Forestry services, pipeline patrols and rescue teams keep asking us for something that can watch a lot of ground without a pilot on board. I want an unarmed, electric, unmanned aeroplane for observation, with a steadied camera, that we can sell from the catalogue. Plan on 1,000 a year.

It should stay up 4 hours on a charge and reach 100 km/h, so a headwind doesn't strand it. Take-off mass is 15 kg at most, with 2 kg of that allowed for payload. The camera has to point anywhere round the horizon and down to straight below. Keep the span under 3.6 m and the length under 1 m, so it clears the catapult's end buffers. Taken apart, nothing may be longer than 1.7 m, because it travels in an estate car. Rigging should take a quarter of an hour with nothing more than a hex key. Customers fly at -30 °C and get caught in rain. They already own our rail catapult: its carriage pulls at 7 g through two forks, 222 mm apart, each 5.5 mm thick with a slot for an 8 mm neck. There's no runway at the other end. It has to come down on grass or ploughed land with no landing run, and the camera must be fit to fly again.

On cost, the pieces we make or have made should come to less than $1,000 an aircraft, leaving out batteries, electronics and other bought units. We have the usual light-aircraft workshop: woodworking, machining, laminating, printing, sheet forming and painting. Outside suppliers do castings, mouldings, pressings, extrusions, cut sheet, rubber and circuit boards.

---

**What four hours and 15 kg leave**

Two 6S packs of 30 Ah in parallel hold 2 × 22.2 V × 30 Ah = 1,332 Wh. Keeping 15% back and spending 25 Wh on launch and climb leaves 1,107 Wh, or 4.6 h at 240 W. Ordinary 22 Ah packs would give about 3.4 h, so I take semi-solid cells. They weigh 5.3 kg, a third of the aircraft, and everything else is arranged round them.

The other main cases are 7 g on the catapult, 4 g in gusts, and the landing.

**No tail, and the motor in front**

The wing has about 1.0 m² and a mean chord of 0.31 m. A tail of 0.12 m² with a volume coefficient of 0.5 would need an arm of 0.5 × 1.0 × 0.31 / 0.12 = 1.3 m, which breaks the 1 m limit. I therefore choose a swept flying wing with a reflexed section, two elevons, and a fin under each wing joint.

A pusher propeller would keep the camera's forward view clear. But moving the 0.5 kg motor some 0.75 m aft shifts the centre of mass by 0.5 × 750 / 15 = 25 mm. My estimated margin to the neutral point is only 19 mm, so the motor goes on the nose. Packs lie left and right of the camera, which hangs only 36 mm ahead of the centre of mass. A change of payload hardly alters the trim.

**Coming down on its back**

A belly landing at about 15 m/s slides for tens of metres, and the camera ball hangs 109 mm below the belly. I use a parachute. Packed on top, it would set the aircraft down on fins and ball. Packed in the belly, it turns the aircraft over, and the upper surface takes the ground, with hoods over the elevon linkages. The canopy is annular and 2.4 m across: a plain round one of that size, with a drag coefficient of about 0.8, would sink at 8 m/s.

At 5 m/s, stopped within 25 mm of turf and shell, the deceleration is 25 / (2 × 0.025) = 500 m/s², or 51 g. Each 2.65 kg pack then pushes with 1.3 kN. Its plywood tray hangs on two 12 mm ribs tenoned into the walls on both sides, with 5 mm of crushable foam between pack and tray.

A servo turns the lid's latch, leaf springs start the lid, and the air stream opens it. The lid's line draws out a pilot chute. Four bridle legs hold the wing level: the front pair are 0.5 mm tapes that lie in floor grooves and strip out through the hatch seams.

**Wings that fit in a car**

The wing parts at 325 mm from the centre line. At 4 g a panel puts about 100 N m into its joint. A carbon tube of 24.8 × 21 mm has a second moment of 9,020 mm⁴, so it sees 100,000 × 12.4 / 9,020 = 137 MPa. An aluminium tube of that size (6061-T6 yields at about 275 MPa) would also hold, but weighs 177 g against 105 g. The tube slides 200 mm into a sleeve behind the rear spar. An 8 mm pin 232 mm ahead sets the incidence, and one shoulder screw keeps the panel on.

Beyond the tube, carbon strips of 8 × 1 mm above and below a laminate web carry the bending. Just outboard of the tube, about 54 N m over 36 mm of depth gives 1.5 kN, or 190 MPa.

**Skins for $1,000**

Laid-up glass and carbon would be the lighter shell. Six skins an aircraft is 6,000 a year, each with hand work, and the cost aim decides against it. I form the skins from polycarbonate sheet and trim them on the router: 1.2 mm in the centre and 0.8 mm on the panels. With ribs about 145 mm apart, a bare 0.8 mm skin buckles at roughly 0.25 MPa, so rigid foam is poured between the panel skins.

Spars and ribs are laser-cut laminate and plywood, which need no tooling and locate each other by tabs and notches. Fittings and small shells are injection moulded, mostly in glass-filled nylon where they carry load and PC-ABS where they show. They need draft and even walls. Eight small designs are sintered from nylon powder, where moulds would earn little.

**Thrust, and blades that fold**

The motor drives directly. It gives 1.2 N m at 7,000 rpm, which is 880 W against a cruise of 240 W. A pitch of 330 mm gives 38.5 m/s at that speed, above the 28 m/s asked. An 18 g blade with its mass some 90 mm out pulls about 0.9 kN. On a 4 mm shoulder in double shear that is 36 MPa. Blades hinge aft, so they can give way on landing.

**Elevons in the cold**

At 100 km/h, with 0.036 m² and a 0.11 m chord, a hinge coefficient of 0.2 at full throw asks 473 × 0.036 × 0.11 × 0.2 = 0.37 N m. The servo is rated at 0.4 N m and peaks at 1. That margin of about 7% rests on a guessed coefficient, so the hinge moment must be measured and the servo sized to it. Both cranks are 20 mm and the linkage is a parallelogram, so the ratio holds at both ends of the 20° travel.

Over 50 K the moulded elevon shrinks about 0.8 mm more than the spar between hinges 294 mm apart. The inner hinge therefore locates it, and the outer has about 1.4 mm of side play each way.

**A ball that holds its aim**

Pan, tilt and roll each have a 0.1 N m direct-drive motor on ball bearings and an absolute encoder. Gears would add backlash. A steel ring round the lens balances the ball to an estimated 2 N mm, so 7 g asks only 14 N mm. Pan turns endlessly on a slip ring; tilt runs from 30° up to straight down.

Four silicone dampers of 5 N/mm give 16 Hz under 2 kg and 23 Hz under the 0.95 kg of the 1.35 kg unit that hangs on them, and the foam seal raises that somewhat. At 2.4 N/mm they would let 2 kg sink 2.0 mm, most of the 2.8 mm between gimbal plate and well; at 5 N/mm it sinks 1.0 mm. The propeller turns at 60 Hz or more in the cruise. Snubbers catch the unit in a landing.

**Wires and the arming plug**

Separate 100 A and 5 A fuses keep the avionics alive if the motor circuit fails. Each wing has one 9-way plug at the root and straight conduits through the foam. The latch servo has its own cell. The arming plug sits in a belly well outside the propeller disc, and is uppermost after landing.

**Building it and getting back in**

The frame is bonded into the lower skin, then the upper skin closes it. From then on, the equipment goes in through the hatches or the nose. Panels are built complete, with the core poured before the wires are drawn in. In the field, panels plug on, fins snap in, packs are strapped in, and thumb latches shut the hatches.

**Check against the brief**

The model still lacks the changes required below before release: the lighter airframe, the snubbers sized for the 2 kg unit, a canopy diameter set from measured drag, a clear view past the fins, and a coated power board.

- Span and length: met, 3.2 m and 0.81 m.
- Longest piece: met, a panel with its joiner tube is about 1.5 m from corner to corner.
- Mass: 14.7 kg estimated with a 1.35 kg camera unit, before wiring. To be weighed.
- Payload of 2 kg within 15 kg: missed. It would bring 15.35 kg plus wiring, and the snubbers are sized for the lighter unit. At 51 g, doubled by their gap, 2 kg loads each of the four with at least 2 × 500 × 2 / 4 = 500 N, against the 240 N that they are drawn for. Before release, at least 0.35 kg plus the wiring's mass must come out of the airframe, and the snubbers' buffers, inserts and posts, with the well's webs, must be sized for the 2 kg unit.
- Four hours: to be tested. 240 W needs a lift-to-drag ratio of about 20, which is ambitious with a ball underneath. The packs allow 1,107 / 4 = 277 W; above that, the ball's drag must come down before release.
- 100 km/h: to be tested.
- Camera pointing: met in range, with 360° of pan and tilt to 90° down. The clear view is missed: near the horizon the propeller crosses it ahead, and each fin hides about 12° on its rear quarter. The fins must move, or the buyer must be asked to take the gaps; the buyer must also be asked to accept the propeller in the view ahead.
- Catapult: the fit is met, with studs 222 mm apart and 8 mm necks 6 mm long for the 5.5 mm forks. At 15 × 7 × 9.81 / 2 = 515 N each sees 98 MPa where it enters its seat; the glued blocks that hold them are to be tested.
- Landing: to be tested. Reaching 5 m/s under 2.4 m of canopy needs a drag coefficient of 2.1, which only an annular type approaches. Before release, the annular canopy's diameter must be set from measured drag so that 15 kg sinks at 5 m/s; anything over 2.4 m costs mass and room in the bay. Rock and concrete are outside the case. Whether the camera can fly again isn't shown: its yoke and bearings must be worked out at 2 × 51 = 102 g.
- Cold and rain: to be tested. The bays drain but are not watertight, so the power board must be coated. The packs' capacity at -30 °C must be measured, and heating added if it falls short.
- Rigging in a quarter of an hour with a hex key: to be tested.
- Cost: not costed; the made pieces must be priced against the $1,000 before release. Formed skins, laser-cut frames and moulded fittings serve it.

design.py (build123d, millimetres) builds the pieces and their assembly, and ends with product, the parts list, where each made piece names the folder of its shop programs. Its other words: bodies: what moves as one, the first standing still; joins: how the copies of a body hold; joints: a tree, each at 0 in the pose drawn; stops: copies that meet at the end of a range; loops: pins that close a linkage; followers: pushed along until they touch; cables: drawn only; order: each copy with the way it comes from, and how far; show: about six seconds of the product at work; stands: false if it is held, hung or bolted down; bends: pressed aside as the other moves; yearly: how many are made in a year; spec: the ratings, loads, sizes and flows of such a product; drives: what moves each axis; tools: tool points with their payload; balances: it walks, flies, swims or balances. Part 1 of 5:

FILE: design.py
"""SKAT 350 M: an unarmed electric flying wing for observation, with a three-axis camera ball and a landing parachute."""
import functools
import math
from bisect import bisect

from build123d import *

# The airframe's pieces share one datum: x toward the port tip, y aft from the nose of the wing, z up from the plane where the skins meet.

# ---------------------------------------------------------------- wing surface
HALF_SPAN, SEAM, SEAM_GAP = 1600, 325, 0.8
CENTRE_SKIN, PANEL_SKIN = 1.2, 0.8
BOND, LIP = 0.1, 0.08  # glue line, and each skin's share of the one between them
BELLY = 20
DRAFT, FINE_DRAFT, RIB_ROUND = 1, 0.6, 0.8  # on mouldings: draft of walls, and of ribs, bores and bonded faces; the round at the foot of a loaded wall
# x, leading edge, trailing edge, height of the back, depth of the belly
PLAN = [(0, 18, 611, 70, BELLY), (160, 26, 600, 67, BELLY), (SEAM, 54, 548, 57, BELLY), (450, 85, 492, 44, 16), (600, 132, 447, 31, 12),
        (720, 172, 436, 24, 9.5), (850, 217, 458, 20, 8), (1050, 287, 506, 17, 7), (1380, 407, 584, 13, 5.5), (1450, 438, 600, 12, 5),
        (1560, 503, 626, 8.5, 3.8), (HALF_SPAN, 529, 635, 7, 3.2)]
# At the raked tip the skins curve in and are bonded to each other, as along the trailing edge
TIP_FROM, TIP_RAKE, TIP_ROUND, TIP_CORNER, TIP_SECTIONS = 1562, 7, 18, 13, (24, 15, 9, 4, 0)
# Control points of the flat-bottomed, reflexed aerofoil, as shares of chord and height
UPPER = [(0, 0), (0, 0.22), (0.04, 0.6), (0.14, 0.95), (0.29, 1.05), (0.47, 0.85), (0.66, 0.45), (0.84, 0.14), (1, 0)]
LOWER = [(0, 0), (0, 0.35), (0.015, 0.8), (0.045, 1), (0.08, 1), (0.17, 1), (0.44, 1), (0.65, 1), (0.76, 1), (0.89, 0.5), (1, 0)]
CENTRE_END, PANEL_ROOT = SEAM - SEAM_GAP / 2, SEAM + SEAM_GAP / 2
CENTRE_STEPS, PANEL_STEPS = 16, 48
TAPE_LAP, TAPE_T, TAPE_FROM = 12, 0.3, 78  # glass tape inside the leading edge laps both skins

# ---------------------------------------------------------------- nose; s runs forward along the thrust line from the stub's rim
STUB_Y, STUB_Z, DOWNTHRUST = -28, -4, 8
NACELLE_D, NACELLE_LENGTH, NACELLE_MOUTH = 60, 90, 57
STUB_FLARE = [(STUB_Y, 0), (-18, 0), (-8, 0.6), (2, 3.5), (12, 13), (22, 30), (32, 40), (42, 43), (52, 44), (62, 44), (72, 44), (82, 44), (92, 44), (102, 44)]  # y, spread into the wing
BOOM_D, BOOM_WALL, BOOM_REAR, BOOM_FRONT = 55, 1.5, -134, 50.5
NOSE_RIB_X, BOOM_PIN_S, BOOM_SEAT_S, COLLAR_S = 30, -105, (-124, -87), (-13, -5)
VENT_S = 61
FIREWALL_T, NACELLE_SCREW_S, BUSH_PCD, BUSH_FLANGE, BUSH_NECK = 6, 46, 36, 4, 7
MOTOR_PLATE_T, MOTOR_PCD = 3, 30  # four M4 on the motor's standard 30 mm circle
FIREWALL_S = NACELLE_SCREW_S - FIREWALL_T / 2
MOTOR_S = FIREWALL_S + FIREWALL_T + BUSH_FLANGE + MOTOR_PLATE_T
MOTOR_D, MOTOR_CAN, MOTOR_BELL, MOTOR_SEAT, PROP_SHAFT = 54, 44, 52, 67, 8
NACELLE_SCREWS, NACELLE_SEAT = (45, 135, 225, 315), NACELLE_D / 2 - 0.3
DRIVE_PIN_R, SLOT_FLOOR = 7.5, 5.3
SLED_SCREW_S, SLED_FLOOR = -22, -16
BOOM_HOLES = [(angle, NACELLE_SCREW_S) for angle in NACELLE_SCREWS] + [(-90, SLED_SCREW_S)]
YOKE_T, YOKE_W, YOKE_HUB, PIVOT_R, PIVOT_HOLE, BLADE_ROOT, ROOT_R, FOLD = 10, 14, 22, 28, 4.03, 8, 5, 72
PROP_CLOCK, PROP_PITCH, CLAMP_T = -6, 330, 4
# radius, chord, thickness, bow toward the leading edge, rake forward
BLADE_ROWS = [(31, 5.6, 5.2, 0, 0), (35, 7, 4.4, 0, 0.7), (42, 14, 3.7, -0.4, 2.2), (52, 21, 3.5, -0.5, 3), (70, 25, 3.3, 0.4, 1.5), (95, 27, 3, 1.7, -2),
              (125, 24, 2.6, 4, -8), (155, 17, 2, 5.3, -15), (176, 10, 1.4, 4, -19), (186, 5, 1.1, 2.2, -21), (191, 2, 0.8, 1, -22)]

# ---------------------------------------------------------------- belly
HATCH_T, HATCH_GAP, HATCH_R, LEDGE, COVER_GAP, LID_GAP = 1.5, 0.5, 3, 6, 0.4, 1
FLOOR_Z, FLOOR_T = -BELLY + CENTRE_SKIN + BOND, 2
FLOOR_TOP, LATCH_Z = FLOOR_Z + FLOOR_T, FLOOR_Z - HATCH_T
HATCH_FRONT = 110
BATTERY_HATCH = (130, 305, HATCH_FRONT, 284)  # x0, x1, y0, y1
CAMERA_HATCH, HATCH_KEY = (-99.5, 99.5, HATCH_FRONT, 284), 14
GREY_PLATE = (*CAMERA_HATCH[:2], CAMERA_HATCH[3] + HATCH_GAP, 373.5)
LID, LID_SEAM = (-158, 158, 374.2, 498), 0.3
SQUARE_HOLE_X, SQUARE_HOLE, LINER_WALL = 30, (15, 562, 594), 1.4  # right through the wing: width, front, rear
RADIO_WAY = (-88, 88, 301, 361)
SQUARE_COVER = (196, 246, 48, 90)
LONG_COVER, REAR_COVER = (156, 300, 305, 362), (177, 286, 398, 456)
WING_COVER, TIP_COVER, COVER_LAP = (539, 588, 213, 265), (1508, 1553, 527, 584), 3.5
FRONT_ROW, REAR_ROW, PLATE_ROW = 106, 288, 369
LATCH_D, LATCH_T, LATCH_BOSS, LATCH_FLAT, LATCH_PLAY = 22, 2, 7, 3.2, 0.5  # a latch's sleeve leaves it that much play, and its plunger keeps it down on the screw's head
LATCH_SLEEVE, NUT_SHANK, NUT_HOLE = (4, 4.5), 1.5, {3: 4.2, 4: 6.4}  # broaching nuts for laminate
DETENT_R, DETENT_GROOVE, PLUNGER_L, PLUNGER_BALL, PLUNGER_STROKE = 7.5, 0.6, 7, 1.5, 0.4  # a ball plunger clicks each latch shut and open
DISCS = [(s * x, FRONT_ROW) for s in (1, -1) for x in (156, 280)]
# x, y, and the way that the round side points
TURN_LATCHES = [(s * x, y, turn) for s in (1, -1) for x, y, turn in ((156, REAR_ROW, -90), (280, REAR_ROW, -90), (76, FRONT_ROW, 90), (51, REAR_ROW, -90))]
PLATE_SCREWS = [(s * x, y) for s in (1, -1) for x, y in ((26, REAR_ROW), (76, REAR_ROW), (39, PLATE_ROW), (94, PLATE_ROW))]
RADIO_SCREWS = [(s * 48, y) for s in (1, -1) for y in (312, 350)]
DETENTS = [(x + math.copysign(DETENT_R, x), y) for x, y, _ in TURN_LATCHES]
FLOOR_NUTS = DISCS + [(x, y) for x, y, _ in TURN_LATCHES] + PLATE_SCREWS + DETENTS
STUD_X, STUD_BLOCK, STUD_BLOCK_H, STUD_CROSS_Z, STUD_SHOULDER = 111, 16, 24, -7.5, 11
STUD_PILOT, STUD_SEAT, STUD_THREAD = 8, 11, 6  # a pilot in a reamed seat takes the catapult's bending, and the thread only holds the stud in
RIDGE_X, RIDGE_W, RIDGE_H, RIDGE_BOND, FRONT_RIDGE, REAR_RIDGE = 318, 6, 1.8, 0.16, (80, 126), (250, 310)
STATIC_PORT, PORT_D, PORT_L = (110, 154), 3, 16
# Three flush tappings round the leading edge, outside the propeller's wash: x, and how far above (+) or below the nose. The ratio of their differences rises steadily
# from -4 to 10 degrees of incidence; with the incidence known, their size gives the dynamic pressure and corrects the static port
TAPPINGS = [(265, 4), (276, -4), (286, -12)]
LOCK_X, LOCK_Y, TONGUE_W = 316, 149, 20
TONGUE_TIP, TONGUE_GAP, TONGUE_BEVEL, BEVEL_ANGLE, LOCK_SHOULDER = 7, 0.4, 1, 30, (5, 3)  # the tongue slides in clear of the floor, and the screw's shoulder pins the two
TONGUE_Z = FLOOR_TOP + TONGUE_GAP
PEEP, PEEP_SCREWS = (58, 41), [(50, 64), (70, 64)]
LID_HINGE_X, LID_HINGE_Y, LID_HINGE_Z, LID_SWING, LID_PIN, LID_PIN_HOLE = 150, 509, -8.9, 120, (3, 10), 3.1
GOOSENECK, LID_FOOT, HINGE_RIB_X, HINGE_RIB_END = (13.3, 18.8), 450, 151.8, 545  # a lid arm's radii and front end, and the rib that carries its pin
RELEASE_Y, RELEASE_Z, RELEASE_TURN, RELEASE_W, RELEASE_T, SPLINE_D, SPLINE_FLATS = 368.5, -11, 90, 8.4, 3.5, 5.9, 4.6
RELEASE_FACE = LATCH_Z - 0.7  # the latch swings that far clear of the radio plate
RISER_SLOT = (LID[1] - 2, LID[1] + 5, 378, 392)
# The bridle has four legs round the centre of mass. The front two are flat tapes in grooves under the skin's edge, and strip out through the hatch's seam under the canopy
EYE_X, EYE_Z, CORD_D, WEBBING, GROOVE_DEPTH, WEBBING_WAY = 157, 14, 1.8, (4, 0.5), 0.7, (114, 140)
FLAKE_X, FLAKE_Z, FLAKE_R = (21, 143), 10, 6  # a rear leg's slack lies in three runs on the bag's front: their ends, the middle one's height, and the turns
CHAFE, CHAFE_H, CHAFE_R = (122, 166, 380, 387), 8, 5
ANCHOR_Y, ANCHOR_Z, ANCHOR_W, ANCHOR_LENGTH, SPOOL_D, SPOOL_W = 124, -9.5, 14, 36, 14, 4
LEAF_X, LEAF_Y, LEAF_Z, LEAF_REACH = 12, 384.6, 11, 56  # the leaves lie across the bay, ahead of the bag
LEAF_T, LEAF_W, LEAF_R, LEAF_UP, LEAF_DOWN, LEAF_LEG, LEAF_BEND = 0.4, 12, 2, 7, 11, 37, 73
LID_FRAME, LID_RIB, LID_RIB_W, LID_KEELS, LID_BEAMS, LEAF_RIBS = (-152.4, 152.4, 389.5, 485), 7, 1.6, (30, 90), (415, 450), (380, 385)  # centre lines of the lid's ribs
BAR_BOND = (1, 3, 140)  # thick, high and long: an elastic bond on each half of a bar lets the lid shrink along it and stay flat
LID_BAR, LID_BAR_Y, LINE_ROOM = (2, 8, 296), [y + LID_RIB_W / 2 + BAR_BOND[0] for y in LID_FRAME[2:]], 2  # carbon bars behind the front and rear ribs
# A nylon check cord runs from each riser eye to a lug on the lid's side rib. The two catch the lid in the air stream, short of the end of its swing
LID_OPEN, CHECK_D, CHECK_LENGTH, LID_SIDE_RIB, CHECK_LUG, CHECK_Y, CHECK_Z, CHECK_HOLE = 100, 1.5, 192, 11, (3, 10), 397, -14.5, 2
LATCH_FRAME_HOLES, LATCH_RAMP = (-35, 19), 1.5

# ---------------------------------------------------------------- frames
PLY, SPAR_T, PANEL_SPAR_T, BRIDGE = 3, 4, 5, 4
FRONT_SPAR_Y, REAR_SPAR_Y, CHUTE_WALL_Y, BAY_WALL_X, CHUTE_RIB_X = 96, 296, 375, 119, 168
ROOT_RIB_X = CENTRE_END - PLY
LOW_TAB, HIGH_TAB, TRAY_TAB, SHELF_TAB, PLAY = (0, 12), (20, 32), (34, 44), (60, 80), 0.2
SPOOL_X = BAY_WALL_X - ANCHOR_W - SPOOL_W / 2
GROOVE_X = (CAMERA_HATCH[1] - HATCH_GAP, SPOOL_X + WEBBING[0] / 2)  # a front leg's groove reaches across the seam, and is kept free of glue
FLOOR_TAIL, WAY_R, WIRE_HOLE = (125, 370, 386), 15, 10
JOINER_Y, JOINER_Z, JOINER_D, JOINER_BORE, JOINER_IN, JOINER_OUT, SLEEVE_D, SLEEVE_MOUTH = 314, 3.5, 25, 21, 124, 603, 28, 0.8
PIN_Y, PIN_Z, PIN_D, PIN_LENGTH, PIN_REACH, DOUBLER_T = 82, 5, 8, 40, 25, 6  # the pin is past its taper before tongue and plug arrive
CAP_W, CAP_T, CAP_RISE, CAP_RAMP, JOINER_PLAY = 8, 1, 1.3, 60, 0.2
SADDLE_W, SADDLE_WALL, SADDLE_GAP = 25, 2.2, 8
RAIN_STRIP_W, RAIN_STRIP_T = 4, 1.2
CLEAT, CLEAT_WALL, CLEATS = (20, 25, 28), 2, [(0, 0), (0, 30), (1, 12), (2, 7)]  # along the spar, along the rib, high; each one's rib and z
SPAR_SLOTS, WEB_SLOTS = [(390, 80, 30), (505, 40, 20), (672, 84, 12), (822, 100, 9), (975, 80, 8)], [(390, 60, 16), (525, 60, 10), (670, 50, 5)]  # x, length, width
WING_PLUG_Y, WING_PLUG_Z, WING_PLUG, SOCKET_FLOAT, SOCKET_FLANGE, PLUG_BOX = 165, 16, (22, 10), 0.6, 2, 24
RIB_X = [PANEL_ROOT, 455, 598, 745, 900, 1047, 1210, 1378, 1490]
REAR_WEB_Y, REAR_WEB_RIBS, CORE_RIB = 385, 4, 7  # the core ends at that rib
# Two straight conduits carry a panel's wires, from the plug box to the servo well and from there to the hollow tip: diameter, ahead of the hinge line, z at each end
CONDUITS, CONDUIT_WALL = [(8, 52.5, (WING_PLUG_Z, 5)), (5, 30, (4.5, 4.5))], 0.5
BATTERY = (139, 295, 117, 262)
BATTERY_Z, BATTERY_H, PAD_T, CRUSH_T, TRAY, STRAP_W = -15, 56, 3, 5, (133, 301, 145, 234), 25
TRAY_Z, TRAY_RIBS, TRAY_RIB_T = BATTERY_Z + BATTERY_H + CRUSH_T, (164, 203), 12
RETAINER_FLOOR = -PLY - PAD_T - SOCKET_FLANGE - BOND
STOP_W, STOP_T, STOP_WALL, STOP_SQUEEZE, LEAD_BOX = 94, 20, 1.3, 1, (30, 13)
POWER_PLUG_Y, POWER_PLUG_Z, POWER_PLUG = 269, 28, (11, 21)
ARMING_Z, ARMING_PLUG, ARMING_FLOOR, NAIL_NOTCH = 0, (13, 27), 7, (14, 4)  # under the square cover, with 16 for a finger on each side of the plug
LIFTER, LIFTER_H, RIBBON_Y, RIBBON_W = (172, 266, 276), 24, 237, 15
SHELF_Z, SHELF_END, BOARD_X, BOARD_Y, BOARD, BOARD_HOLES, BOARD_T, STANDOFF = 24, 360, -37, 331, (100, 52), (92, 44), 1.6, 6
BOARD_POSTS = [(BOARD_X + i * BOARD_HOLES[0] / 2, BOARD_Y + j * BOARD_HOLES[1] / 2) for i in (1, -1) for j in (1, -1)]
AUTOPILOT, RECEIVER, RECEIVER_Z = (19, 85, 309, 353), (-225, -199, FRONT_SPAR_Y - 25, FRONT_SPAR_Y), 9
COVER_LEDGE, COVER_ARMS, COVER_CATCH_Z, COVER_BARB = 2.5, (68, 80), -9, 0.8
WING_WIRE_X, WING_WIRE_Z, BAY_WIRE_Y, BAY_WIRE_Z = 304, 29, 345, 11

# ---------------------------------------------------------------- fins
FIN_X, FIN_DEPTH, FIN_WALL, FIN_EDGE, FIN_RIBS = 314, 202, 1.3, 2.3, (0.25, 0.55)  # two bonded half shells, with ribs at these shares of the chord
FIN_ROWS = [(0, 379, 507, 11.5), (-176, 460, 552, 8), (-186, 465, 555, 7.6), (-194, 471, 557, 7), (-199, 478, 558, 6), (-FIN_DEPTH, 489, 558, 3.5)]  # z, front, rear, thickness
FIN_SECTION = [(0, 0), (0, 0.5), (0.12, 1.05), (0.4, 1.08), (0.72, 0.62)]
FIN_TONGUE, FIN_TONGUE_T, FIN_SOCKET_Z, FIN_SOCKET_WALL, FIN_PLAY, FIN_ARM, FIN_BARB, FIN_RAMP = (402, 442), 8, (-14, 9), 3, 0.15, 5.5, 0.95, 55

# ---------------------------------------------------------------- elevons; along: outboard on the hinge line from the inner end
ELEVON_X, ELEVON_GAP, ELEVON_WALL, THROW = (1052, 1376), 1.8, 1.2, 20
ELEVON_NOSE, ELEVON_EDGE, ELEVON_TILT, ELEVON_RIBS, NOTCH_DEPTH = 8.8, 0.25, 1.75, (112, 164, 216, 268), 6.8  # two half shells, bonded in the plane of hinge line and trailing edge
HINGE_Y, HINGE_Z, HINGE_SWEEP, HINGE_SET, SPAR_SET = 394, 3.4, 13.8, 5.5, 15.5
HINGE_LENGTH = (ELEVON_X[1] - ELEVON_X[0]) / math.cos(math.radians(HINGE_SWEEP))
# The inner hinge locates the elevon, and the outer one lets it shrink and grow along the spar
BRACKETS, BRACKET_T, BRACKET_PLAY, HINGE_PIN, HINGE_HOLE, HINGE_SEAT = (20, HINGE_LENGTH - 20), 4, (0.6, 1.6), 12, 3.1, 2.4
VENT_W, VENT_DEPTH, VENT_AFT = 3, 1.2, 35  # grooves in the bonded face, kept free of glue, let all cells breathe through the inner hinge's notch
SERVO_AHEAD, SERVO_DROP, SERVO_ALONG, CRANK, ROD_D = 35, 2.8, 56, 20, 3  # the linkage lies on top
LINK_HOLE, HINGE_BUSH = 3.03, 4.5  # reamed in arm and horn, and the bore of the hinge's bushes: 0.09 in all on the crank, a quarter of a degree
SERVO_LUGS, SERVO_LUG_Z, SERVO_SEAT = (-26, 10), -19, 6.5
SERVO_WAY, COVER_SEAT, HOOD, HOOD_WALL = (-68, -20.5, 16, 73), 10, (53, 70), 1.5
SERVO_WELL, SERVO_WALL, WELL_WAIST, SERVO_DRAINS, DRAIN_AHEAD, DRAIN_D = (-69, 12, 84), 1.4, 1.3, (14.5, 70), 24, 4  # the well's front and its two ends; where it drains
CRANK_ALONG, HORN_FOOT = SERVO_ALONG + 4, (2, 22, -2)
ROD_LENGTH, ROD_SET, ROD_TIP, ROD_BEND = math.hypot(SERVO_AHEAD, SERVO_DROP), 5.7, 4, 4.5
LIGHT, DRAIN = (1416, 493), (502, 321)

# ---------------------------------------------------------------- camera ball
BALL_Y, BALL_Z, BALL_R, BALL_WALL, BAND, WELL_D = 198, -67, 62, 2, 37, 126
PAN, TILT = 35, 53
YOKE_GAP, YOKE_TOP, YOKE_TAPER, CHEEK_WALL, ARM_T = 0.9, 72, 15, 1.6, 3
ARM_X = BAND + YOKE_GAP
BRIDGE_FOOT, BRIDGE_CORES = 48, [(d, s * x, y) for s in (1, -1) for d, x, y in ((5, 15, 64.5), (4, 8.2, 68), (4.5, 3.2, 59.4), (3.2, 9.4, 56.8))]
ARM_SCREWS, CHEEK_SCREWS = [(9, 62), (-9, 62)], [(36, 12), (-36, 12)]
ARM_DOWELS, DOWEL_D, DOWEL_DEPTH, DOWEL_SLIP, NOSE_PLAY = [(15, 57), (-15, 57)], 3, 6, 0.02, 0.03  # they hold the two tilt bearings in line within 4 minutes of arc
SHELL_GAP, SHELL_SIDE, SEAL_SQUEEZE, CHEEK_SEAL_T, CHEEK_SEAL_TOP = 2, 2.5, 0.5, 2, 56
SHELL_SCREWS = [(x, s * y) for s in (1, -1) for x, y in ((0, 55.5), (30, 46), (-30, 46))]
WINDOW_AT, BEZEL_D, BEZEL_FIT, GLASS_D, GLASS_SEAT = 56, 48, 44, 41, 3.5
# One family of direct drives serves all three axes; z runs from the face of the shaft's flange
FLANGE_D, FLANGE_T, FLANGE_PCD, SHAFT_D, SHAFT_BORE, SHOULDER_D = 36, 3, 28, 17, 13, 19.5
BEARING_D, BEARING_W, BEARING_Z, BEARING_SEAT, DUPLEX = 26, 5, 4, 25.99, 6.5  # 6803, in a K7 seat
HOUSING_D, HOUSING_NOSE, MOUNT_D, MOUNT_PCD, MOUNT_Z, MOUNT_T = 42, 32, 58, 51, 7, 2
STATOR_D, STACK_Z, STACK, CLIP_Z, RING_Z, READER_Z, DRIVE_LENGTH, LEAD_Z = 38, 13, 6, 28.5, 30, 33.4, 35, 30.5
PAN_AT, TILT_AT, ROLL_AT = YOKE_TOP - FLANGE_T, ARM_X - BEARING_Z, -17
GIMBAL_PLATE_Z, DAMPER_H, WELL_WALL, WELL_GAP, WELL_SEAL_T = BALL_Z + PAN_AT + BEARING_Z, 10, 1.6, 2.8, 4
WELL_POSTS, WELL_RIM = GIMBAL_PLATE_Z - DAMPER_H - FLOOR_Z, GIMBAL_PLATE_Z - WELL_GAP - FLOOR_Z
DAMPERS, GIMBAL_DRIVER = [(x, y) for x in (60, -60) for y in (58, -58)], (36, 72, -18, 18)
# Four snubbers pass through the gimbal plate. In flight they touch nothing; in a landing the plate rises 2 and is stopped by their rubber buffers within 3 more
SNUBBERS, SNUBBER_SLEEVE, SNUBBER_HOLE, SNUBBER_GAP, BUFFER = [(x, y) for x in (74, -74) for y in (30, -30)], (6, 15), 10, 2, (15, 6)
SNUBBER_Z = GIMBAL_PLATE_Z + ARM_T + SNUBBER_GAP + BUFFER[1] - SNUBBER_SLEEVE[1]
WELL_POST_D, WELL_FRAME, CROSS_WEB, WEB_SHOULDER, WEB_ROUND = 9.5, 5, 20, 70, 1.2  # the well's cross webs stand that high out to their shoulders, and fall from there to its frame
CAMERA_W, CAMERA_BODY, CAMERA_LENGTH, LENS_D, BEZEL_AT = 40, 46, 64, 34, WINDOW_AT - 6
BALANCE_T = 5
CRADLE_T, CRADLE_CHEEK, CAMERA_SCREWS, PAN_SEAT = 4, 2.5, [(7, 18), (-7, 18)], 5
TILT_RANGE, ROLL_RANGE, OVERRUN = (-30, 90), 60, 2  # each stop lies that far outside the controller's range
STOP_PIN_R, STOP_BUSH, SPRING_ROOM = 38, (6, 4), 1.5
IDLE_SHORT, CHEEK_SEAT, SHELL_SEAT, RECESS_OPENS, SIDE_FLAT = 19, 6.2, 3, 18, 48
DRIVE_SHAFT, TILT_SHAFT, IDLE_SHAFT = READER_Z - 0.8, STACK_Z + STACK + 3 + SPRING_ROOM, READER_Z - 0.8 - IDLE_SHORT

# ---------------------------------------------------------------- bought units
PLUG_BODY, PLUG_NOSE, FUSE_BOX, RADIO, ANTENNA = 12, 7, (-32, 32, 272, REAR_SPAR_Y, 18, 42), (108, 50, 14), (178, 278, 332, 358)
CONTROLLER_S, PACK, SINK, GRIP = (-82, -20), (146, 394, 494), 0.04, 0.09
AIR_DATA, TRIGGER = (BAY_WALL_X - 10, BAY_WALL_X, 165, 195, 12, 32), (-BAY_WALL_X, 14 - BAY_WALL_X, 190, 240, 2, 32)
RELEASE_UNIT, PACK_DROP = (-25, 25, 394, 416, 12, 26), 220

AIR = Pos(0, 0, FIN_DEPTH)
SIDES = (1, -1)  # port, starboard


def sin(angle):
    return math.sin(math.radians(angle))


def cos(angle):
    return math.cos(math.radians(angle))


def tan(angle):
    return math.tan(math.radians(angle))


def steps(a, b, count):
    return [a + (b - a) * k / count for k in range(count + 1)]


def ring_of(pcd, count, start=0):
    return [(pcd / 2 * cos(start + 360 * k / count), pcd / 2 * sin(start + 360 * k / count)) for k in range(count)]


def grown(box, by):
    return box[0] - by, box[1] + by, box[2] - by, box[3] + by


def handed(box, side):
    return box if side > 0 else (-box[1], -box[0], box[2], box[3])


def middle(box):
    return (box[0] + box[1]) / 2, (box[2] + box[3]) / 2


def outline_box(size, by=0):
    return grown((-size[0] / 2, size[0] / 2, -size[1] / 2, size[1] / 2), by)


def panel(box, radius=0):
    """A rectangle from x0 to x1 and y0 to y1."""
    face = Face.make_rect(box[1] - box[0], box[3] - box[2], Plane((*middle(box), 0)))
    return face.fillet_2d(radius, face.vertices()) if radius else face


def block(x0, x1, y0, y1, z0, z1):
    return Solid.make_box(x1 - x0, y1 - y0, z1 - z0, Plane((x0, y0, z0)))


def rod(d, z0, z1, x=0, y=0):
    return Solid.make_cylinder(d / 2, z1 - z0, Plane((x, y, z0)))


def prism(sketch, z0, z1):
    return [Solid.extrude(face.moved(Pos(0, 0, z0)), (0, 0, z1 - z0)) for face in sketch.faces()]


def turned(profile):
    """A solid of revolution about z, from (radius, z) corners."""
    return Solid.revolve(Face(Wire.make_polygon([(r, 0, z) for r, z in profile])), 360, Axis.Z)


def peg(d, z0, z1, x=0, y=0, angle=DRAFT):
    """A round with draft: d at z0, and slimmer toward z1."""
    return Pos(x, y) * turned([(0, z0), (d / 2, z0), (d / 2 - abs(z1 - z0) * tan(angle), z1), (0, z1)])


def insert_hole(d, top, depth, x, y):
    """Tapered. An insert is drawn without its knurl, which stands 0.2 proud and melts into the wall"""
    return peg(d, top, top - depth, x, y)


def pad(box, z0, z1, radius=0, angle=DRAFT):
    """A block with draft: the box at z0, and slimmer toward z1."""
    lean = abs(z1 - z0) * tan(angle)
    return Solid.make_loft([Pos(0, 0, z) * panel(grown(box, -by), radius and radius - by).outer_wire() for z, by in ((z0, 0), (z1, lean))], ruled=True)


def tapered(sketch, z0, z1, angle=DRAFT):
    """Each face of the sketch, extruded from z0 with draft."""
    faces = [face if face.normal_at().Z * (z1 - z0) > 0 else -face for face in sketch.faces()]
    return [Solid.extrude_taper(face.moved(Pos(0, 0, z0)), (0, 0, z1 - z0), angle) for face in faces]


def plate(sketch, thickness):
    with BuildPart() as flat:
        extrude(sketch, amount=thickness, dir=(0, 0, 1))
    return flat.part


def other_hand(part):
    with BuildPart() as twin:
        add(part.mirror(Plane.YZ))
    return twin.part


FLANGE_HOLES, MOUNT_HOLES = ring_of(FLANGE_PCD, 3, 90), ring_of(MOUNT_PCD, 4, 45)
ARMS = [Rot(0, 0, turn) * Plane.YZ.offset(ARM_X).location for turn in (0, 180)]
TRUNNIONS = [Pos(s * TILT_AT, 0, 0) * Rot(0, 90 * s, 0) for s in SIDES]
SHAFT_SEATS = [TRUNNIONS[0] * Pos(0, 0, -SPRING_ROOM), TRUNNIONS[1]]
THRUST_LINE = Pos(0, STUB_Y, STUB_Z) * Rot(90 + DOWNTHRUST, 0, 0)
NACELLE_RIM = Plane((0, 0, 0.5), z_dir=(0, sin(DOWNTHRUST), cos(DOWNTHRUST)))
PEEP_PLACE = Pos(PEEP[0], PEEP[1] + 2.5, -11.5) * Rot(145, 0, 0)


# ================================================================ the wing's surface
def station(x):
    """Leading edge, trailing edge, back and belly at x, on fair curves through PLAN."""
    x = abs(x)
    k = min(bisect([row[0] for row in PLAN], x), len(PLAN) - 1) - 1
    h = PLAN[k + 1][0] - PLAN[k][0]
    t = (x - PLAN[k][0]) / h

    def slope(i, c):
        near = PLAN[max(i - 1, 0):i + 2]
        rates = [(b[c] - a[c]) / (b[0] - a[0]) for a, b in zip(near, near[1:])]
        widths = [b[0] - a[0] for a, b in zip(near, near[1:])]
        return 0 if i == 0 or 0 in rates else sum(r * w for r, w in zip(rates, widths[::-1])) / sum(widths)

    return [(1 + 2 * t) * (1 - t) ** 2 * PLAN[k][c] + t * (1 - t) ** 2 * h * slope(k, c) + t * t * (3 - 2 * t) * PLAN[k + 1][c] + t * t * (t - 1) * h * slope(k + 1, c) for c in (1, 2, 3, 4)]


def skin_at(x):
    return CENTRE_SKIN if abs(x) < SEAM else PANEL_SKIN


@functools.cache
def contour(x, side, depth, skin):
    """The upper (1) or lower (-1) line of the aerofoil at x, that far under the outer face."""
    lead, trail, back, belly = station(x)
    rake = tan(TIP_RAKE) * max(abs(x) - TIP_FROM, 0) / (HALF_SPAN - TIP_FROM)
    trail = station(abs(x) - rake * (trail - lead))[1]
    high = ((back if side > 0 else belly) - skin - LIP) * (1 - 0.99 * (max(abs(x) - HALF_SPAN + TIP_ROUND, 0) / TIP_ROUND) ** 2.2)
    inner = [Vector(0, lead + skin + u * (trail - lead - skin), LIP + v * high) for u, v in (UPPER if side > 0 else LOWER)]
    legs = [(b - a).normalized() for a, b in zip(inner, inner[1:])]
    poles = []
    for point, before, after in zip(inner, [legs[0], *legs], [*legs, Vector(0, 1, 0)]):
        way = (before + after).normalized()
        out = Vector(0, 0, 1) if point is inner[-1] or abs(point.Z - LIP - high) < 1e-9 else Vector(0, -way.Z, way.Y) / way.dot(before)
        point = point + out * (skin - depth)
        poles.append((x - math.copysign(rake, x) * (point.Y - lead), point.Y, side * point.Z))
    return Edge.make_bspline(poles, [0] * 3 + list(range(len(poles) - 2)) + [len(poles) - 3] * 3, 3)


def height(x, y, side, depth=0):
    """z of the upper or lower surface at (x, y), that far under the outer face."""
    curve = contour(abs(x), side, depth, skin_at(x)).geom_adaptor()
    low, high = curve.FirstParameter(), curve.LastParameter()
    for _ in range(30):
        mid = (low + high) / 2
        low, high = (mid, high) if curve.Value(mid).Y() < y else (low, mid)
    return curve.Value(low).Z()


def room(spots, side):
    """How far a frame member may reach toward that skin at all these spots."""
    return side * min(side * height(x, y, side, skin_at(x) + BOND) for x, y in spots)


def closed(*edges):
    """A wire from curves that run the same way, joined at their ends by straight lines."""
    first, last = edges[0], edges[-1]
    if len(edges) == 1:
        return Wire([first, Edge.make_line(first @ 1, first @ 0)])
    return Wire([first, Edge.make_line(first @ 1, last @ 1), last, Edge.make_line(last @ 0, first @ 0)])


def patch(box, side, outer, inner):
    """A curved slab that follows the wing over a rectangle, between two depths."""
    spots = steps(box[2] - 1, box[3] + 1, 8)
    return Solid.make_loft([closed(*[Edge.make_spline([(x, y, height(x, y, side, depth)) for y in spots], parameters=list(range(9))) for depth in (outer, inner)])
                            for x in steps(box[0] - 1, box[1] + 1, 4)])


def hinge_y(x):
    return HINGE_Y + (abs(x) - ELEVON_X[0]) * tan(HINGE_SWEEP)


def spar_y(x):
    return hinge_y(x) - SPAR_SET / cos(HINGE_SWEEP)


def hinge(side, along=0):
    """On an elevon's hinge line: x aft, y up, z along the line toward port."""
    start = Vector(side * ELEVON_X[0], HINGE_Y, HINGE_Z) + Vector(side * cos(HINGE_SWEEP), sin(HINGE_SWEEP), 0) * along
    return Plane(start, (-side * sin(HINGE_SWEEP), cos(HINGE_SWEEP), 0), (cos(HINGE_SWEEP), side * sin(HINGE_SWEEP), 0)).location


def panel_place(side, tilt=0):
    """At the inner end of a hinge line: x along it toward port, y aft, z up."""
    return hinge(side) * Rot(0, 0, -tilt) * Plane((0, 0, 0), (0, 0, 1), (0, 1, 0)).location


def on_wing(along, aft):
    """x and y of a place on the port panel that is given from its hinge line."""
    return tuple((hinge(1, along) * Pos(aft, 0, 0)).position)[:2]


def along_hinge(x, aft):
    """Where a line that lies so far aft of the hinge line crosses x, measured from the hinge's inner end."""
    return (x - ELEVON_X[0] + aft * sin(HINGE_SWEEP)) / cos(HINGE_SWEEP)


def thrust_z(y):
    return STUB_Z + (y - STUB_Y) * tan(DOWNTHRUST)


def stub(depth, ahead=0):
    """The nose stub: a tube on the thrust line that spreads into the leading edge."""
    wires, r = [], NACELLE_D / 2 - depth
    for y, flare in [(STUB_Y - 10, 0)] * bool(ahead) + STUB_FLARE:
        y, points = y + (0.6 * depth if y > STUB_Y else 0), []
        for angle in steps(0, 360, 24)[:-1]:
            z = thrust_z(y) + r * sin(angle) / cos(DOWNTHRUST)
            reach = thrust_z(y) + math.copysign(r / cos(DOWNTHRUST), z)
            spread = flare * max(1 - (z / reach) ** 2, 0) ** 2
            points.append((r * cos(angle) + math.copysign(spread, cos(angle)) * min(2 * abs(cos(angle)), 1), y, z))
        wires.append(Wire([Edge.make_spline(points[6:] + points[:6], periodic=True, parameters=list(range(25)))]))
    return Solid.make_loft(wires)


# ================================================================ skins
def square_hole(by=0):
    return panel(grown((-SQUARE_HOLE[0] / 2, SQUARE_HOLE[0] / 2, *SQUARE_HOLE[1:]), by), HATCH_R + by)


def sled_screw_y():
    return STUB_Y - SLED_SCREW_S * cos(DOWNTHRUST) + (NACELLE_D / 2 - 1) * sin(DOWNTHRUST)


def latch_notches():
    """Room under each turn latch for its boss and its plunger, open toward the hatch."""
    with BuildSketch() as notches:
        for (x, y, turn), (beside, _) in zip(TURN_LATCHES, DETENTS):
            with Locations((x, y)):
                Circle(LATCH_BOSS / 2 + 1)
            add(panel((min(x, beside - 2.3), max(x, beside + 2.3), *sorted((y - 2.3 * sin(turn), y + 8 * sin(turn)))), 2))
    return notches.sketch


def tapping_place(x, arc):
    """On the outside, that far round the leading edge; z points inward."""
    side = 1 if arc > 0 else -1
    line, beside = (contour(span, side, 0, CENTRE_SKIN) for span in (x, x + 1))
    point = line.position_at(abs(arc), PositionMode.LENGTH)
    inward = (beside.position_at(abs(arc), PositionMode.LENGTH) - point).cross(line.tangent_at(abs(arc), PositionMode.LENGTH))
    return Plane(point, z_dir=inward * -side).location


def tapping_holes(*sides):
    return [tapping_place(x, arc) * rod(PORT_D + BOND, -2, 4) for x, arc in TAPPINGS if math.copysign(1, arc) in sides]


def centre_openings(side):
    with BuildSketch() as openings:
        add([Pos(s * SQUARE_HOLE_X, 0) * square_hole() for s in SIDES])
        if side < 0:
            add(panel((*grown(CAMERA_HATCH, LID_GAP)[:2], HATCH_FRONT - HATCH_GAP, LID[2] + 10), HATCH_R + HATCH_GAP))  # the side seams pass the bridle's tapes
            add(panel((*grown(LID, LID_GAP)[:3], LID[3] + LID_SEAM), HATCH_R + LID_SEAM))
            add(panel(grown(SQUARE_COVER, COVER_GAP), HATCH_R + COVER_GAP))
            for s in SIDES:
                add(panel(grown(handed(BATTERY_HATCH, s), HATCH_GAP), HATCH_R + HATCH_GAP))
                add([panel(grown(handed(box, s), COVER_GAP), HATCH_R + COVER_GAP) for box in (LONG_COVER, REAR_COVER)])
                add(panel(grown(handed((FIN_X - FIN_TONGUE_T / 2, FIN_X + FIN_TONGUE_T / 2, FIN_TONGUE[0] - 1, FIN_TONGUE[1] + 1), s), 0.6), 1.6))
                add(panel(handed(RISER_SLOT, s), 2))
                with Locations((s * STUD_X, REAR_ROW)):
                    Circle(STUD_SHOULDER / 2 + 0.3)
                with Locations((s * LOCK_X, LOCK_Y)):
                    Circle(5)
            add(latch_notches())
            with Locations(*DISCS):
                Circle(LATCH_BOSS / 2 + 1)
            with Locations(PEEP, (0, sled_screw_y())):
                Circle(4)
            with Locations(*PEEP_SCREWS, STATIC_PORT):
                Circle(1.25)
    return openings.sketch


def servo_way(grow=0):
    """The opening over an elevon servo, square to the hinge line."""
    x0, x1, near, far = grown(SERVO_WAY, grow)
    return panel((near, far, x0, x1), HATCH_R + grow).moved(Pos(ELEVON_X[0], HINGE_Y) * Rot(0, 0, HINGE_SWEEP))


def panel_openings(side):
    x0, x1 = ELEVON_X[0] - ELEVON_GAP, ELEVON_X[1] + ELEVON_GAP
    with BuildSketch() as openings:
        Polygon((x0, hinge_y(x0) - HINGE_SET), (x1, hinge_y(x1) - HINGE_SET), (x1, station(x1)[1] + 8), (x0, station(x0)[1] + 8), align=None)
        fillet(openings.vertices(), 1.6)
        if side > 0:
            add(servo_way(COVER_GAP))
        else:
            add([panel(grown(box, COVER_GAP), HATCH_R + COVER_GAP) for box in (WING_COVER, TIP_COVER)])
            with Locations(LIGHT):
                SlotOverall(18.6, 8.6, rotation=HINGE_SWEEP)
            with Locations(DRAIN):
                SlotOverall(14, 4)
            with Locations(*[on_wing(along, -DRAIN_AHEAD) for along in SERVO_DRAINS]):
                Circle(DRAIN_D / 2)
    return openings.sketch


def keel_section(x, side, depth, skin, flange=0):
    """Half of the aerofoil, carried on past the plane where the skins meet."""
    curve = contour(x, side, depth, skin)
    front, rear, down = curve @ 0, curve @ 1, 12 + depth
    aft, sunk = (rear - front).normalized(), Vector(0, 0, -side * down - rear.Z)
    corners = [rear, *[rear + aft * flange] * bool(flange), rear + aft * (flange + 1) + sunk, front - aft + sunk, front]
    return Wire([curve, *(Edge.make_line(a, b) for a, b in zip(corners, corners[1:]))])


def centre_core(side, flange):
    """The room under a centre skin, one step longer at each end."""
    reach = CENTRE_END * (1 + 2 / CENTRE_STEPS)
    return Solid.make_loft([keel_section(x, side, CENTRE_SKIN, CENTRE_SKIN, flange) for x in steps(-reach, reach, CENTRE_STEPS + 2)])


def centre_body(side):
    return Solid.make_loft([keel_section(x, side, 0, CENTRE_SKIN) for x in steps(-CENTRE_END, CENTRE_END, CENTRE_STEPS)])

def centre_skin(side):
    with BuildPart() as skin:
        add(centre_body(side))
        add(stub(0))
        add(centre_core(side, 4), mode=Mode.SUBTRACT)
        add(stub(CENTRE_SKIN, ahead=1), mode=Mode.SUBTRACT)
        add(block(-400, 400, -100, 700, *sorted((side * 1.05 * LIP, -side * 100))), mode=Mode.SUBTRACT)
        add(prism(centre_openings(side), -50, 90), mode=Mode.SUBTRACT)
        add(tapping_holes(side), mode=Mode.SUBTRACT)
    return skin.part


def make_centre_upper_skin():
    return centre_skin(1)


def make_centre_lower_skin():
    return centre_skin(-1)


PANEL_STATIONS = steps(PANEL_ROOT, TIP_FROM, PANEL_STEPS) + [HALF_SPAN - back for back in TIP_SECTIONS]


def tip_corner():
    """The arc that rounds the port tip's rear corner, from the trailing edge to the tip; and the corner that it cuts off."""
    front, corner = (Vector(point.X, point.Y) for point in contour(HALF_SPAN, 1, PANEL_SKIN, PANEL_SKIN).positions((0, 1)))
    inboard = Vector(corner.X - TIP_CORNER, station(corner.X - TIP_CORNER)[1])
    with BuildLine() as rounded:
        FilletPolyline(corner + (inboard - corner) * 2, corner, front, radius=TIP_CORNER)
    return rounded.edges().filter_by(GeomType.CIRCLE)[0], corner


@functools.cache
def panel_skin(side):
    arc, corner = tip_corner()
    with BuildSketch() as waste:
        with BuildLine():
            add(arc)
            Polyline(arc @ 0, arc @ 0 + (arc @ 0 - arc.arc_center) / 4, corner + (corner - arc.arc_center) / 4, arc @ 1 + (arc @ 1 - arc.arc_center) / 4, arc @ 1)
        make_face()
    with BuildPart() as skin:
        add(Solid.make_loft([closed(contour(x, side, 0, PANEL_SKIN), contour(x, side, PANEL_SKIN, PANEL_SKIN)) for x in PANEL_STATIONS]))
        add(prism(panel_openings(side), -50, 90) + prism(Pos(0.02, 0.05) * waste.sketch, -50, 90), mode=Mode.SUBTRACT)
    return skin.part


def make_port_upper_skin():
    return panel_skin(1)


def make_port_lower_skin():
    return panel_skin(-1)


def make_starboard_upper_skin():
    return other_hand(panel_skin(1))


def make_starboard_lower_skin():
    return other_hand(panel_skin(-1))


@functools.cache
def flush_cover(box):
    """An aerial window: flush outside, with a rim that is bonded to the inside of the skin."""
    skin, rim = skin_at(box[0]), grown(box, COVER_LAP)
    with BuildPart() as cover:
        add(patch(box, -1, 0, skin + 0.5) & prism(panel(box, HATCH_R), -40, 20)[0])
        add(patch(rim, -1, skin + BOND, skin + 1.2) & prism(panel(rim, HATCH_R + COVER_LAP), -40, 20)[0])
    return cover.part


def above_cover(box, top, depth):
    """A post that stands on the belly, from that far under its outer face."""
    return block(*box, -BELLY - 1, top).cut(patch(grown(box, 1), -1, -8, depth))


def nail_notch(by=0):
    x, y = middle(SQUARE_COVER)[0], SQUARE_COVER[3]
    return prism(panel((x - NAIL_NOTCH[0] / 2, x + NAIL_NOTCH[0] / 2, y - NAIL_NOTCH[1] / 2 - by, y + NAIL_NOTCH[1] / 2), 1.9), -BELLY - 1, FLOOR_Z + 0.7)[0]


def make_square_cover():
    """The door over the arming plug. It clips in from outside, and a thumbnail in its notch lifts it off at about 15 N."""
    inner, crest = grown(SQUARE_COVER, -COVER_LEDGE - PLAY), COVER_CATCH_Z + COVER_BARB / tan(FIN_RAMP)
    with BuildPart() as cover:
        add(patch(SQUARE_COVER, -1, 0, CENTRE_SKIN + BOND) & prism(panel(SQUARE_COVER, HATCH_R), -40, 20)[0])
        add(nail_notch(), mode=Mode.SUBTRACT)
        for x, out in ((inner[1], 1), (inner[0], -1)):  # arms with ramped barbs
            add(above_cover((*sorted((x, x - 1.2 * out)), *COVER_ARMS), crest + 3, CENTRE_SKIN / 2))
            with BuildSketch(Plane.XZ.offset(-COVER_ARMS[1])):
                Polygon(*[(x + out * u, z) for u, z in ((0, COVER_CATCH_Z - PLAY), (COVER_BARB, crest - PLAY), (COVER_BARB, crest + 0.4), (0, crest + 3))][::out], align=None)
            extrude(amount=COVER_ARMS[1] - COVER_ARMS[0])
    return cover.part


def make_arming_well():
    """A cup that opens downward under the square cover, with the cover's ledge and catches. It sheds rain in flight, and lies uppermost after a landing;
    then the socket stands on a pedestal above what the cover's seam lets in, and the cup empties as the aircraft is turned over."""
    rim, way = grown(SQUARE_COVER, COVER_LAP), grown(SQUARE_COVER, -COVER_LEDGE)
    catches, centre = (COVER_ARMS[0] - 1, COVER_ARMS[1] + 1), Pos(*middle(SQUARE_COVER))
    with BuildPart() as well:
        add(patch(rim, -1, CENTRE_SKIN + BOND, CENTRE_SKIN + 1.6) & prism(panel(rim, HATCH_R + COVER_LAP), -40, 20)[0])
        add(above_cover(grown(way, WELL_WALL), ARMING_FLOOR, CENTRE_SKIN + 0.8))
        add(above_cover((way[0] - 3, way[1] + 3, catches[0] - 2, catches[1] + 2), COVER_CATCH_Z + 7, CENTRE_SKIN + 0.9))
        add([prism(panel(way, 1), -40, ARMING_FLOOR - WELL_WALL)[0], block(way[0] - 1.4, way[1] + 1.4, *catches, COVER_CATCH_Z, COVER_CATCH_Z + 5), nail_notch(2)], mode=Mode.SUBTRACT)
        add(centre * prism(panel(outline_box(ARMING_PLUG, WELL_WALL), 1), ARMING_Z, ARMING_FLOOR)[0])
        add(centre * block(*outline_box(ARMING_PLUG, BOND), -BELLY, BELLY), mode=Mode.SUBTRACT)
    return well.part


def ridge(span):
    """A low rib on the belly beside the wing seam."""
    spots = steps(*span, 10)
    crown = [RIDGE_H * min(0.5 + k / 3, 1, 0.5 + (10 - k) / 3) for k in range(11)]
    with BuildPart() as rib:
        with BuildSketch(Plane.YZ):
            add(Face(closed(*[Edge.make_spline([(y, height(RIDGE_X, y, -1) - RIDGE_BOND - share * high) for y, high in zip(spots, crown)]) for share in (0, 1)])))
        extrude(amount=RIDGE_W, both=True)
        add(prism(panel((-RIDGE_W / 2, RIDGE_W / 2, span[0] + 0.5, span[1] - 0.5), RIDGE_W / 2 - 0.1), -40, 0), mode=Mode.INTERSECT)
    return rib.part


def make_front_ridge():
    return ridge(FRONT_RIDGE)


def make_rear_ridge():
    return ridge(REAR_RIDGE)


def round_the_nose(x, depth):
    """A line inside the leading edge, from TAPE_LAP along the upper skin to as far along the lower."""
    laps = [TAPE_LAP * t ** 1.5 for t in steps(0, 1, 8)[1:]]
    upper, lower = (contour(x, side, depth, skin_at(x)) for side in SIDES)
    points = [upper.position_at(lap, PositionMode.LENGTH) for lap in laps[::-1]] + [(upper @ 0 + lower @ 0) / 2] + [lower.position_at(lap, PositionMode.LENGTH) for lap in laps]
    return Edge.make_spline(points, parameters=[-lap for lap in laps[::-1]] + [0] + laps)


@functools.cache
def nose_tape(x0, x1, count):
    """Laid wet in the lower skin, it stands up as a joggle that the upper skin closes on."""
    depth = skin_at(x0) + BOND
    with BuildPart() as tape:
        add(Solid.make_loft([closed(round_the_nose(x, depth), round_the_nose(x, depth + TAPE_T)) for x in steps(x0, x1, count)]))
    return tape.part


def centre_tape(side):
    with BuildPart() as tape:
        add(nose_tape(TAPE_FROM, ROOT_RIB_X - 1, 8))
        if side > 0:
            add(tapping_holes(*SIDES), mode=Mode.SUBTRACT)
    return tape.part if side > 0 else other_hand(tape.part)


def panel_tape():
    return nose_tape(PANEL_ROOT + PLY + 1, TIP_FROM, PANEL_STEPS)


def make_port_long_cover():
    return flush_cover(LONG_COVER)


def make_starboard_long_cover():
    return other_hand(flush_cover(LONG_COVER))


def make_port_rear_cover():
    return flush_cover(REAR_COVER)


def make_starboard_rear_cover():
    return other_hand(flush_cover(REAR_COVER))


def make_port_wing_cover():
    return flush_cover(WING_COVER)


def make_starboard_wing_cover():
    return other_hand(flush_cover(WING_COVER))


def make_port_tip_cover():
    return flush_cover(TIP_COVER)


def make_starboard_tip_cover():
    return other_hand(flush_cover(TIP_COVER))


# ================================================================ centre frame; a rib lies in (y, z), a spar in (x, z)
def web(places, spots, bottom=None):
    """The outline of a member that fills the wing's depth; spots(place) gives where its two faces lie."""
    top = Edge.make_spline([(u, room(spots(u), 1)) for u in places])
    low = Edge.make_spline([(u, room(spots(u), -1)) for u in places]) if bottom is None else Edge.make_line((places[0], bottom), (places[-1], bottom))
    return Face(closed(low, top))


def rib_outline(x, front=None, rear=None, bottom=None):
    def spots(y):
        return [(x, y), (x + PLY, y)]

    if rear is None:
        rear = int(station(x)[1]) - 5
        while room(spots(rear), 1) - room(spots(rear), -1) < 3.5:
            rear -= 2
    front = front or station(x + PLY)[0] + 4
    return web([front + (rear - front) * t ** 1.7 for t in steps(0, 1, 28)], spots, bottom)


def spar_outline(y, thickness, bottom=None):
    return web(steps(-ROOT_RIB_X, ROOT_RIB_X, 24), lambda x: [(x, y), (x, y + thickness)], bottom)


def mortise(start, thickness, tab):
    return panel(grown((start, start + thickness, *tab), PLAY / 2))


def wall_mortises(x, tab):
    return [mortise(x, PLY, tab), mortise(-x - PLY, PLY, tab)]


def end_tabs(tab):
    return [panel(handed((ROOT_RIB_X - 1, CENTRE_END, *tab), s)) for s in SIDES]


def bay_notch_z():
    return round(room([(BAY_WALL_X, REAR_SPAR_Y + SPAR_T)], 1)) - 10


def camera_way(by=0):
    """The floor's opening for the camera unit. One corner is cut across, so that the unit goes in one way round only."""
    box = grown(CAMERA_HATCH, by - LEDGE)
    with BuildSketch() as way:
        add(panel(box, HATCH_R))
        Polygon((box[1] - HATCH_KEY - 1, box[2] - 1), (box[1] + 1, box[2] - 1), (box[1] + 1, box[2] + HATCH_KEY + 1), align=None, mode=Mode.SUBTRACT)
    return way.sketch


def battery_way(side):
    """The floor's opening for a pack. The catapult's pull goes round its rear corners."""
    with BuildSketch() as way:
        add(panel(grown(handed(BATTERY_HATCH, side), -LEDGE)))
        fillet(way.vertices().group_by(Axis.Y)[-1], WAY_R)
        fillet(way.vertices().group_by(Axis.Y)[0], HATCH_R)
    return way.sketch


def floor_outline():
    tail_x, wide_y, end_y = FLOOR_TAIL
    with BuildSketch() as outline:
        add(panel((-ROOT_RIB_X, ROOT_RIB_X, FRONT_SPAR_Y + SPAR_T, REAR_SPAR_Y + SPAR_T)))
        add(panel((-tail_x, tail_x, REAR_SPAR_Y, end_y)))
        add(panel((-CHUTE_RIB_X - PLY, CHUTE_RIB_X + PLY, wide_y, end_y)))
        add([battery_way(s) for s in SIDES] + [panel(RADIO_WAY, HATCH_R), camera_way()], mode=Mode.SUBTRACT)
        with Locations(*FLOOR_NUTS):
            Circle(NUT_HOLE[3] / 2, mode=Mode.SUBTRACT)
        add(panel((-LEAF_REACH - 2, LEAF_REACH + 2, CHUTE_WALL_Y + PLY, end_y + 5), 2), mode=Mode.SUBTRACT)  # for the lid's front beam and the leaves
        with Locations(STATIC_PORT):
            Circle(PORT_D / 2 + BOND, mode=Mode.SUBTRACT)
        with Locations((CAMERA_HATCH[1] - LEDGE, BALL_Y)):
            RectangleRounded(2.4, 10, 1, mode=Mode.SUBTRACT)  # clear of the camera well's gate
        for s in SIDES:
            add(panel(handed((CHAFE[0] - BOND, CHAFE[1] + BOND, CHAFE[2], end_y + 5), s)), mode=Mode.SUBTRACT)
            add(panel(grown(handed((*GROOVE_X, WEBBING_WAY[0] - WEBBING[0] / 2, WEBBING_WAY[1] + WEBBING[0] / 2), s), PLAY), 1), mode=Mode.SUBTRACT)  # under a spool
            with Locations((s * STUD_X, REAR_ROW)):
                Circle(STUD_PILOT / 2 + PLAY, mode=Mode.SUBTRACT)
            with Locations((s * LOCK_X, LOCK_Y)):
                Circle(LOCK_SHOULDER[0] / 2 + PLAY, mode=Mode.SUBTRACT)
        with Locations((0, RELEASE_Y)):
            Circle(RELEASE_W / 2 + HATCH_GAP, mode=Mode.SUBTRACT)
    return outline.sketch


def make_floor():
    with BuildPart() as floor:
        extrude(floor_outline(), amount=FLOOR_T)
        add([block(*handed((*GROOVE_X, WEBBING_WAY[1] - 2, FLOOR_TAIL[2] + 2), s), -1, GROOVE_DEPTH) for s in SIDES], mode=Mode.SUBTRACT)  # for the bridle's front legs
    return floor.part


def make_front_spar():
    with BuildSketch() as outline:
        add(spar_outline(FRONT_SPAR_Y, SPAR_T))
        add(end_tabs(LOW_TAB))
        add(wall_mortises(BAY_WALL_X, LOW_TAB), mode=Mode.SUBTRACT)
        with Locations((0, thrust_z(FRONT_SPAR_Y + SPAR_T / 2))):
            Ellipse(BOOM_D / 2 + BOND, BOOM_D / 2 / cos(DOWNTHRUST) + SPAR_T / 2 * tan(DOWNTHRUST) + BOND, mode=Mode.SUBTRACT)
        for s in SIDES:
            with Locations(*[(s * x, 13) for x in (170, 255)]):
                SlotOverall(60, 26, mode=Mode.SUBTRACT)  # lightening
            with Locations((s * 75, 15)):
                SlotOverall(60, 32, mode=Mode.SUBTRACT)  # wire way; the forward camera goes in and out here
    return plate(outline.sketch, SPAR_T)


def make_rear_spar():
    with BuildSketch() as outline:
        add(spar_outline(REAR_SPAR_Y, SPAR_T, FLOOR_TOP))
        add(end_tabs(HIGH_TAB))
        add(wall_mortises(BAY_WALL_X, (bay_notch_z() + PLAY / 2, 90)), mode=Mode.SUBTRACT)
        for s in SIDES:
            add(panel(grown(handed((*SHELF_TAB, SHELF_Z, SHELF_Z + PLY), s), PLAY / 2)), mode=Mode.SUBTRACT)
            with Locations((s * 44, 9), (s * 92, 9)):
                SlotOverall(20, 14, mode=Mode.SUBTRACT)
            with Locations((s * WING_WIRE_X, WING_WIRE_Z)):
                Circle(WIRE_HOLE / 2, mode=Mode.SUBTRACT)
    return plate(outline.sketch, SPAR_T)


def make_parachute_wall():
    with BuildSketch() as outline:
        add(spar_outline(CHUTE_WALL_Y, PLY))
        add(end_tabs(LOW_TAB))
        add(panel((-CHUTE_RIB_X - PLY - PLAY, CHUTE_RIB_X + PLY + PLAY, -40, FLOOR_TOP)), mode=Mode.SUBTRACT)
        add(wall_mortises(BAY_WALL_X, LOW_TAB) + wall_mortises(CHUTE_RIB_X, LOW_TAB), mode=Mode.SUBTRACT)
        with Locations(*[(x, RELEASE_Z - SERVO_LUG_Z) for x in LATCH_FRAME_HOLES]):
            Circle(1.7, mode=Mode.SUBTRACT)
        for s in SIDES:
            with Locations((s * EYE_X, EYE_Z)):
                Circle(2.25, mode=Mode.SUBTRACT)
            with Locations((s * 245, 6)):
                SlotOverall(100, 22, mode=Mode.SUBTRACT)
    return plate(outline.sketch, PLY)


def make_bay_wall():
    with BuildSketch() as outline:
        add(rib_outline(BAY_WALL_X, FRONT_SPAR_Y + SPAR_T, CHUTE_WALL_Y, FLOOR_TOP))
        add([panel((FRONT_SPAR_Y, FRONT_SPAR_Y + 10, *LOW_TAB)), panel((CHUTE_WALL_Y - 10, CHUTE_WALL_Y + PLY, *LOW_TAB))])
        add(mortise(REAR_SPAR_Y, SPAR_T, (-40, bay_notch_z() - PLAY / 2)), mode=Mode.SUBTRACT)
        add(panel((REAR_SPAR_Y + 1, JOINER_Y, JOINER_Z - 8, JOINER_Z + 8)), mode=Mode.SUBTRACT)
        add([mortise(y, TRAY_RIB_T, TRAY_TAB) for y in TRAY_RIBS], mode=Mode.SUBTRACT)
        with Locations((JOINER_Y, JOINER_Z)):
            Circle(SLEEVE_D / 2 + BOND, mode=Mode.SUBTRACT)
        with Locations((POWER_PLUG_Y, POWER_PLUG_Z)):
            Rectangle(POWER_PLUG[0] + PLAY, POWER_PLUG[1] + PLAY, mode=Mode.SUBTRACT)
        with Locations((BAY_WIRE_Y, BAY_WIRE_Z)):
            SlotOverall(22, 14, rotation=90, mode=Mode.SUBTRACT)
        with Locations((ANCHOR_Y, ANCHOR_Z)):
            Circle(2.75, mode=Mode.SUBTRACT)
    return plate(outline.sketch, PLY)


def make_root_rib():
    with BuildSketch() as outline:
        add(rib_outline(ROOT_RIB_X))
        add([mortise(FRONT_SPAR_Y, SPAR_T, LOW_TAB), mortise(REAR_SPAR_Y, SPAR_T, HIGH_TAB), mortise(CHUTE_WALL_Y, PLY, LOW_TAB)], mode=Mode.SUBTRACT)
        add([mortise(y, TRAY_RIB_T, TRAY_TAB) for y in TRAY_RIBS], mode=Mode.SUBTRACT)
        add(panel((LOCK_Y - TONGUE_W / 2 - 0.5, LOCK_Y + TONGUE_W / 2 + 0.5, -40, TONGUE_Z + 5.5)), mode=Mode.SUBTRACT)
        with Locations((JOINER_Y, JOINER_Z)):
            Circle(SLEEVE_D / 2 + BOND, mode=Mode.SUBTRACT)
        with Locations((PIN_Y, PIN_Z)):
            Circle(PIN_D / 2 + BOND, mode=Mode.SUBTRACT)
        with Locations((WING_PLUG_Y, WING_PLUG_Z)):
            Rectangle(WING_PLUG[0] + 2 * SOCKET_FLOAT, WING_PLUG[1] + 2 * SOCKET_FLOAT, mode=Mode.SUBTRACT)
    return plate(outline.sketch, PLY)


def make_socket_pad():
    """The wing socket floats on this foam, so that the joiner and the pin take the wing's loads."""
    with BuildSketch() as outline:
        add(panel(outline_box(WING_PLUG, 4), 1))
        add(panel(outline_box(WING_PLUG, SOCKET_FLOAT)), mode=Mode.SUBTRACT)
    return plate(outline.sketch, PAD_T)


def retainer_hollow():
    return pad(outline_box(WING_PLUG, 4 + PLAY), RETAINER_FLOOR, 0, 0, -DRAFT)


def make_socket_retainer():
    """Bonded to the root rib round the pad, behind the socket's flange: it takes the 30 N of mating, and lets the socket float. z = 0 at the socket's mouth."""
    with BuildPart() as cage:
        add([*prism(panel(outline_box(WING_PLUG, 10), 3), -PLY - 1.6, -PLY), pad(outline_box(WING_PLUG, 6.2), -PLY, RETAINER_FLOOR - 2.4, 2)])
        add([retainer_hollow(), block(*outline_box(WING_PLUG, SOCKET_FLOAT + BOND), -20, 0)], mode=Mode.SUBTRACT)
    return cage.part


def make_nose_rib():
    return plate(rib_outline(NOSE_RIB_X, 28, FRONT_SPAR_Y), PLY)
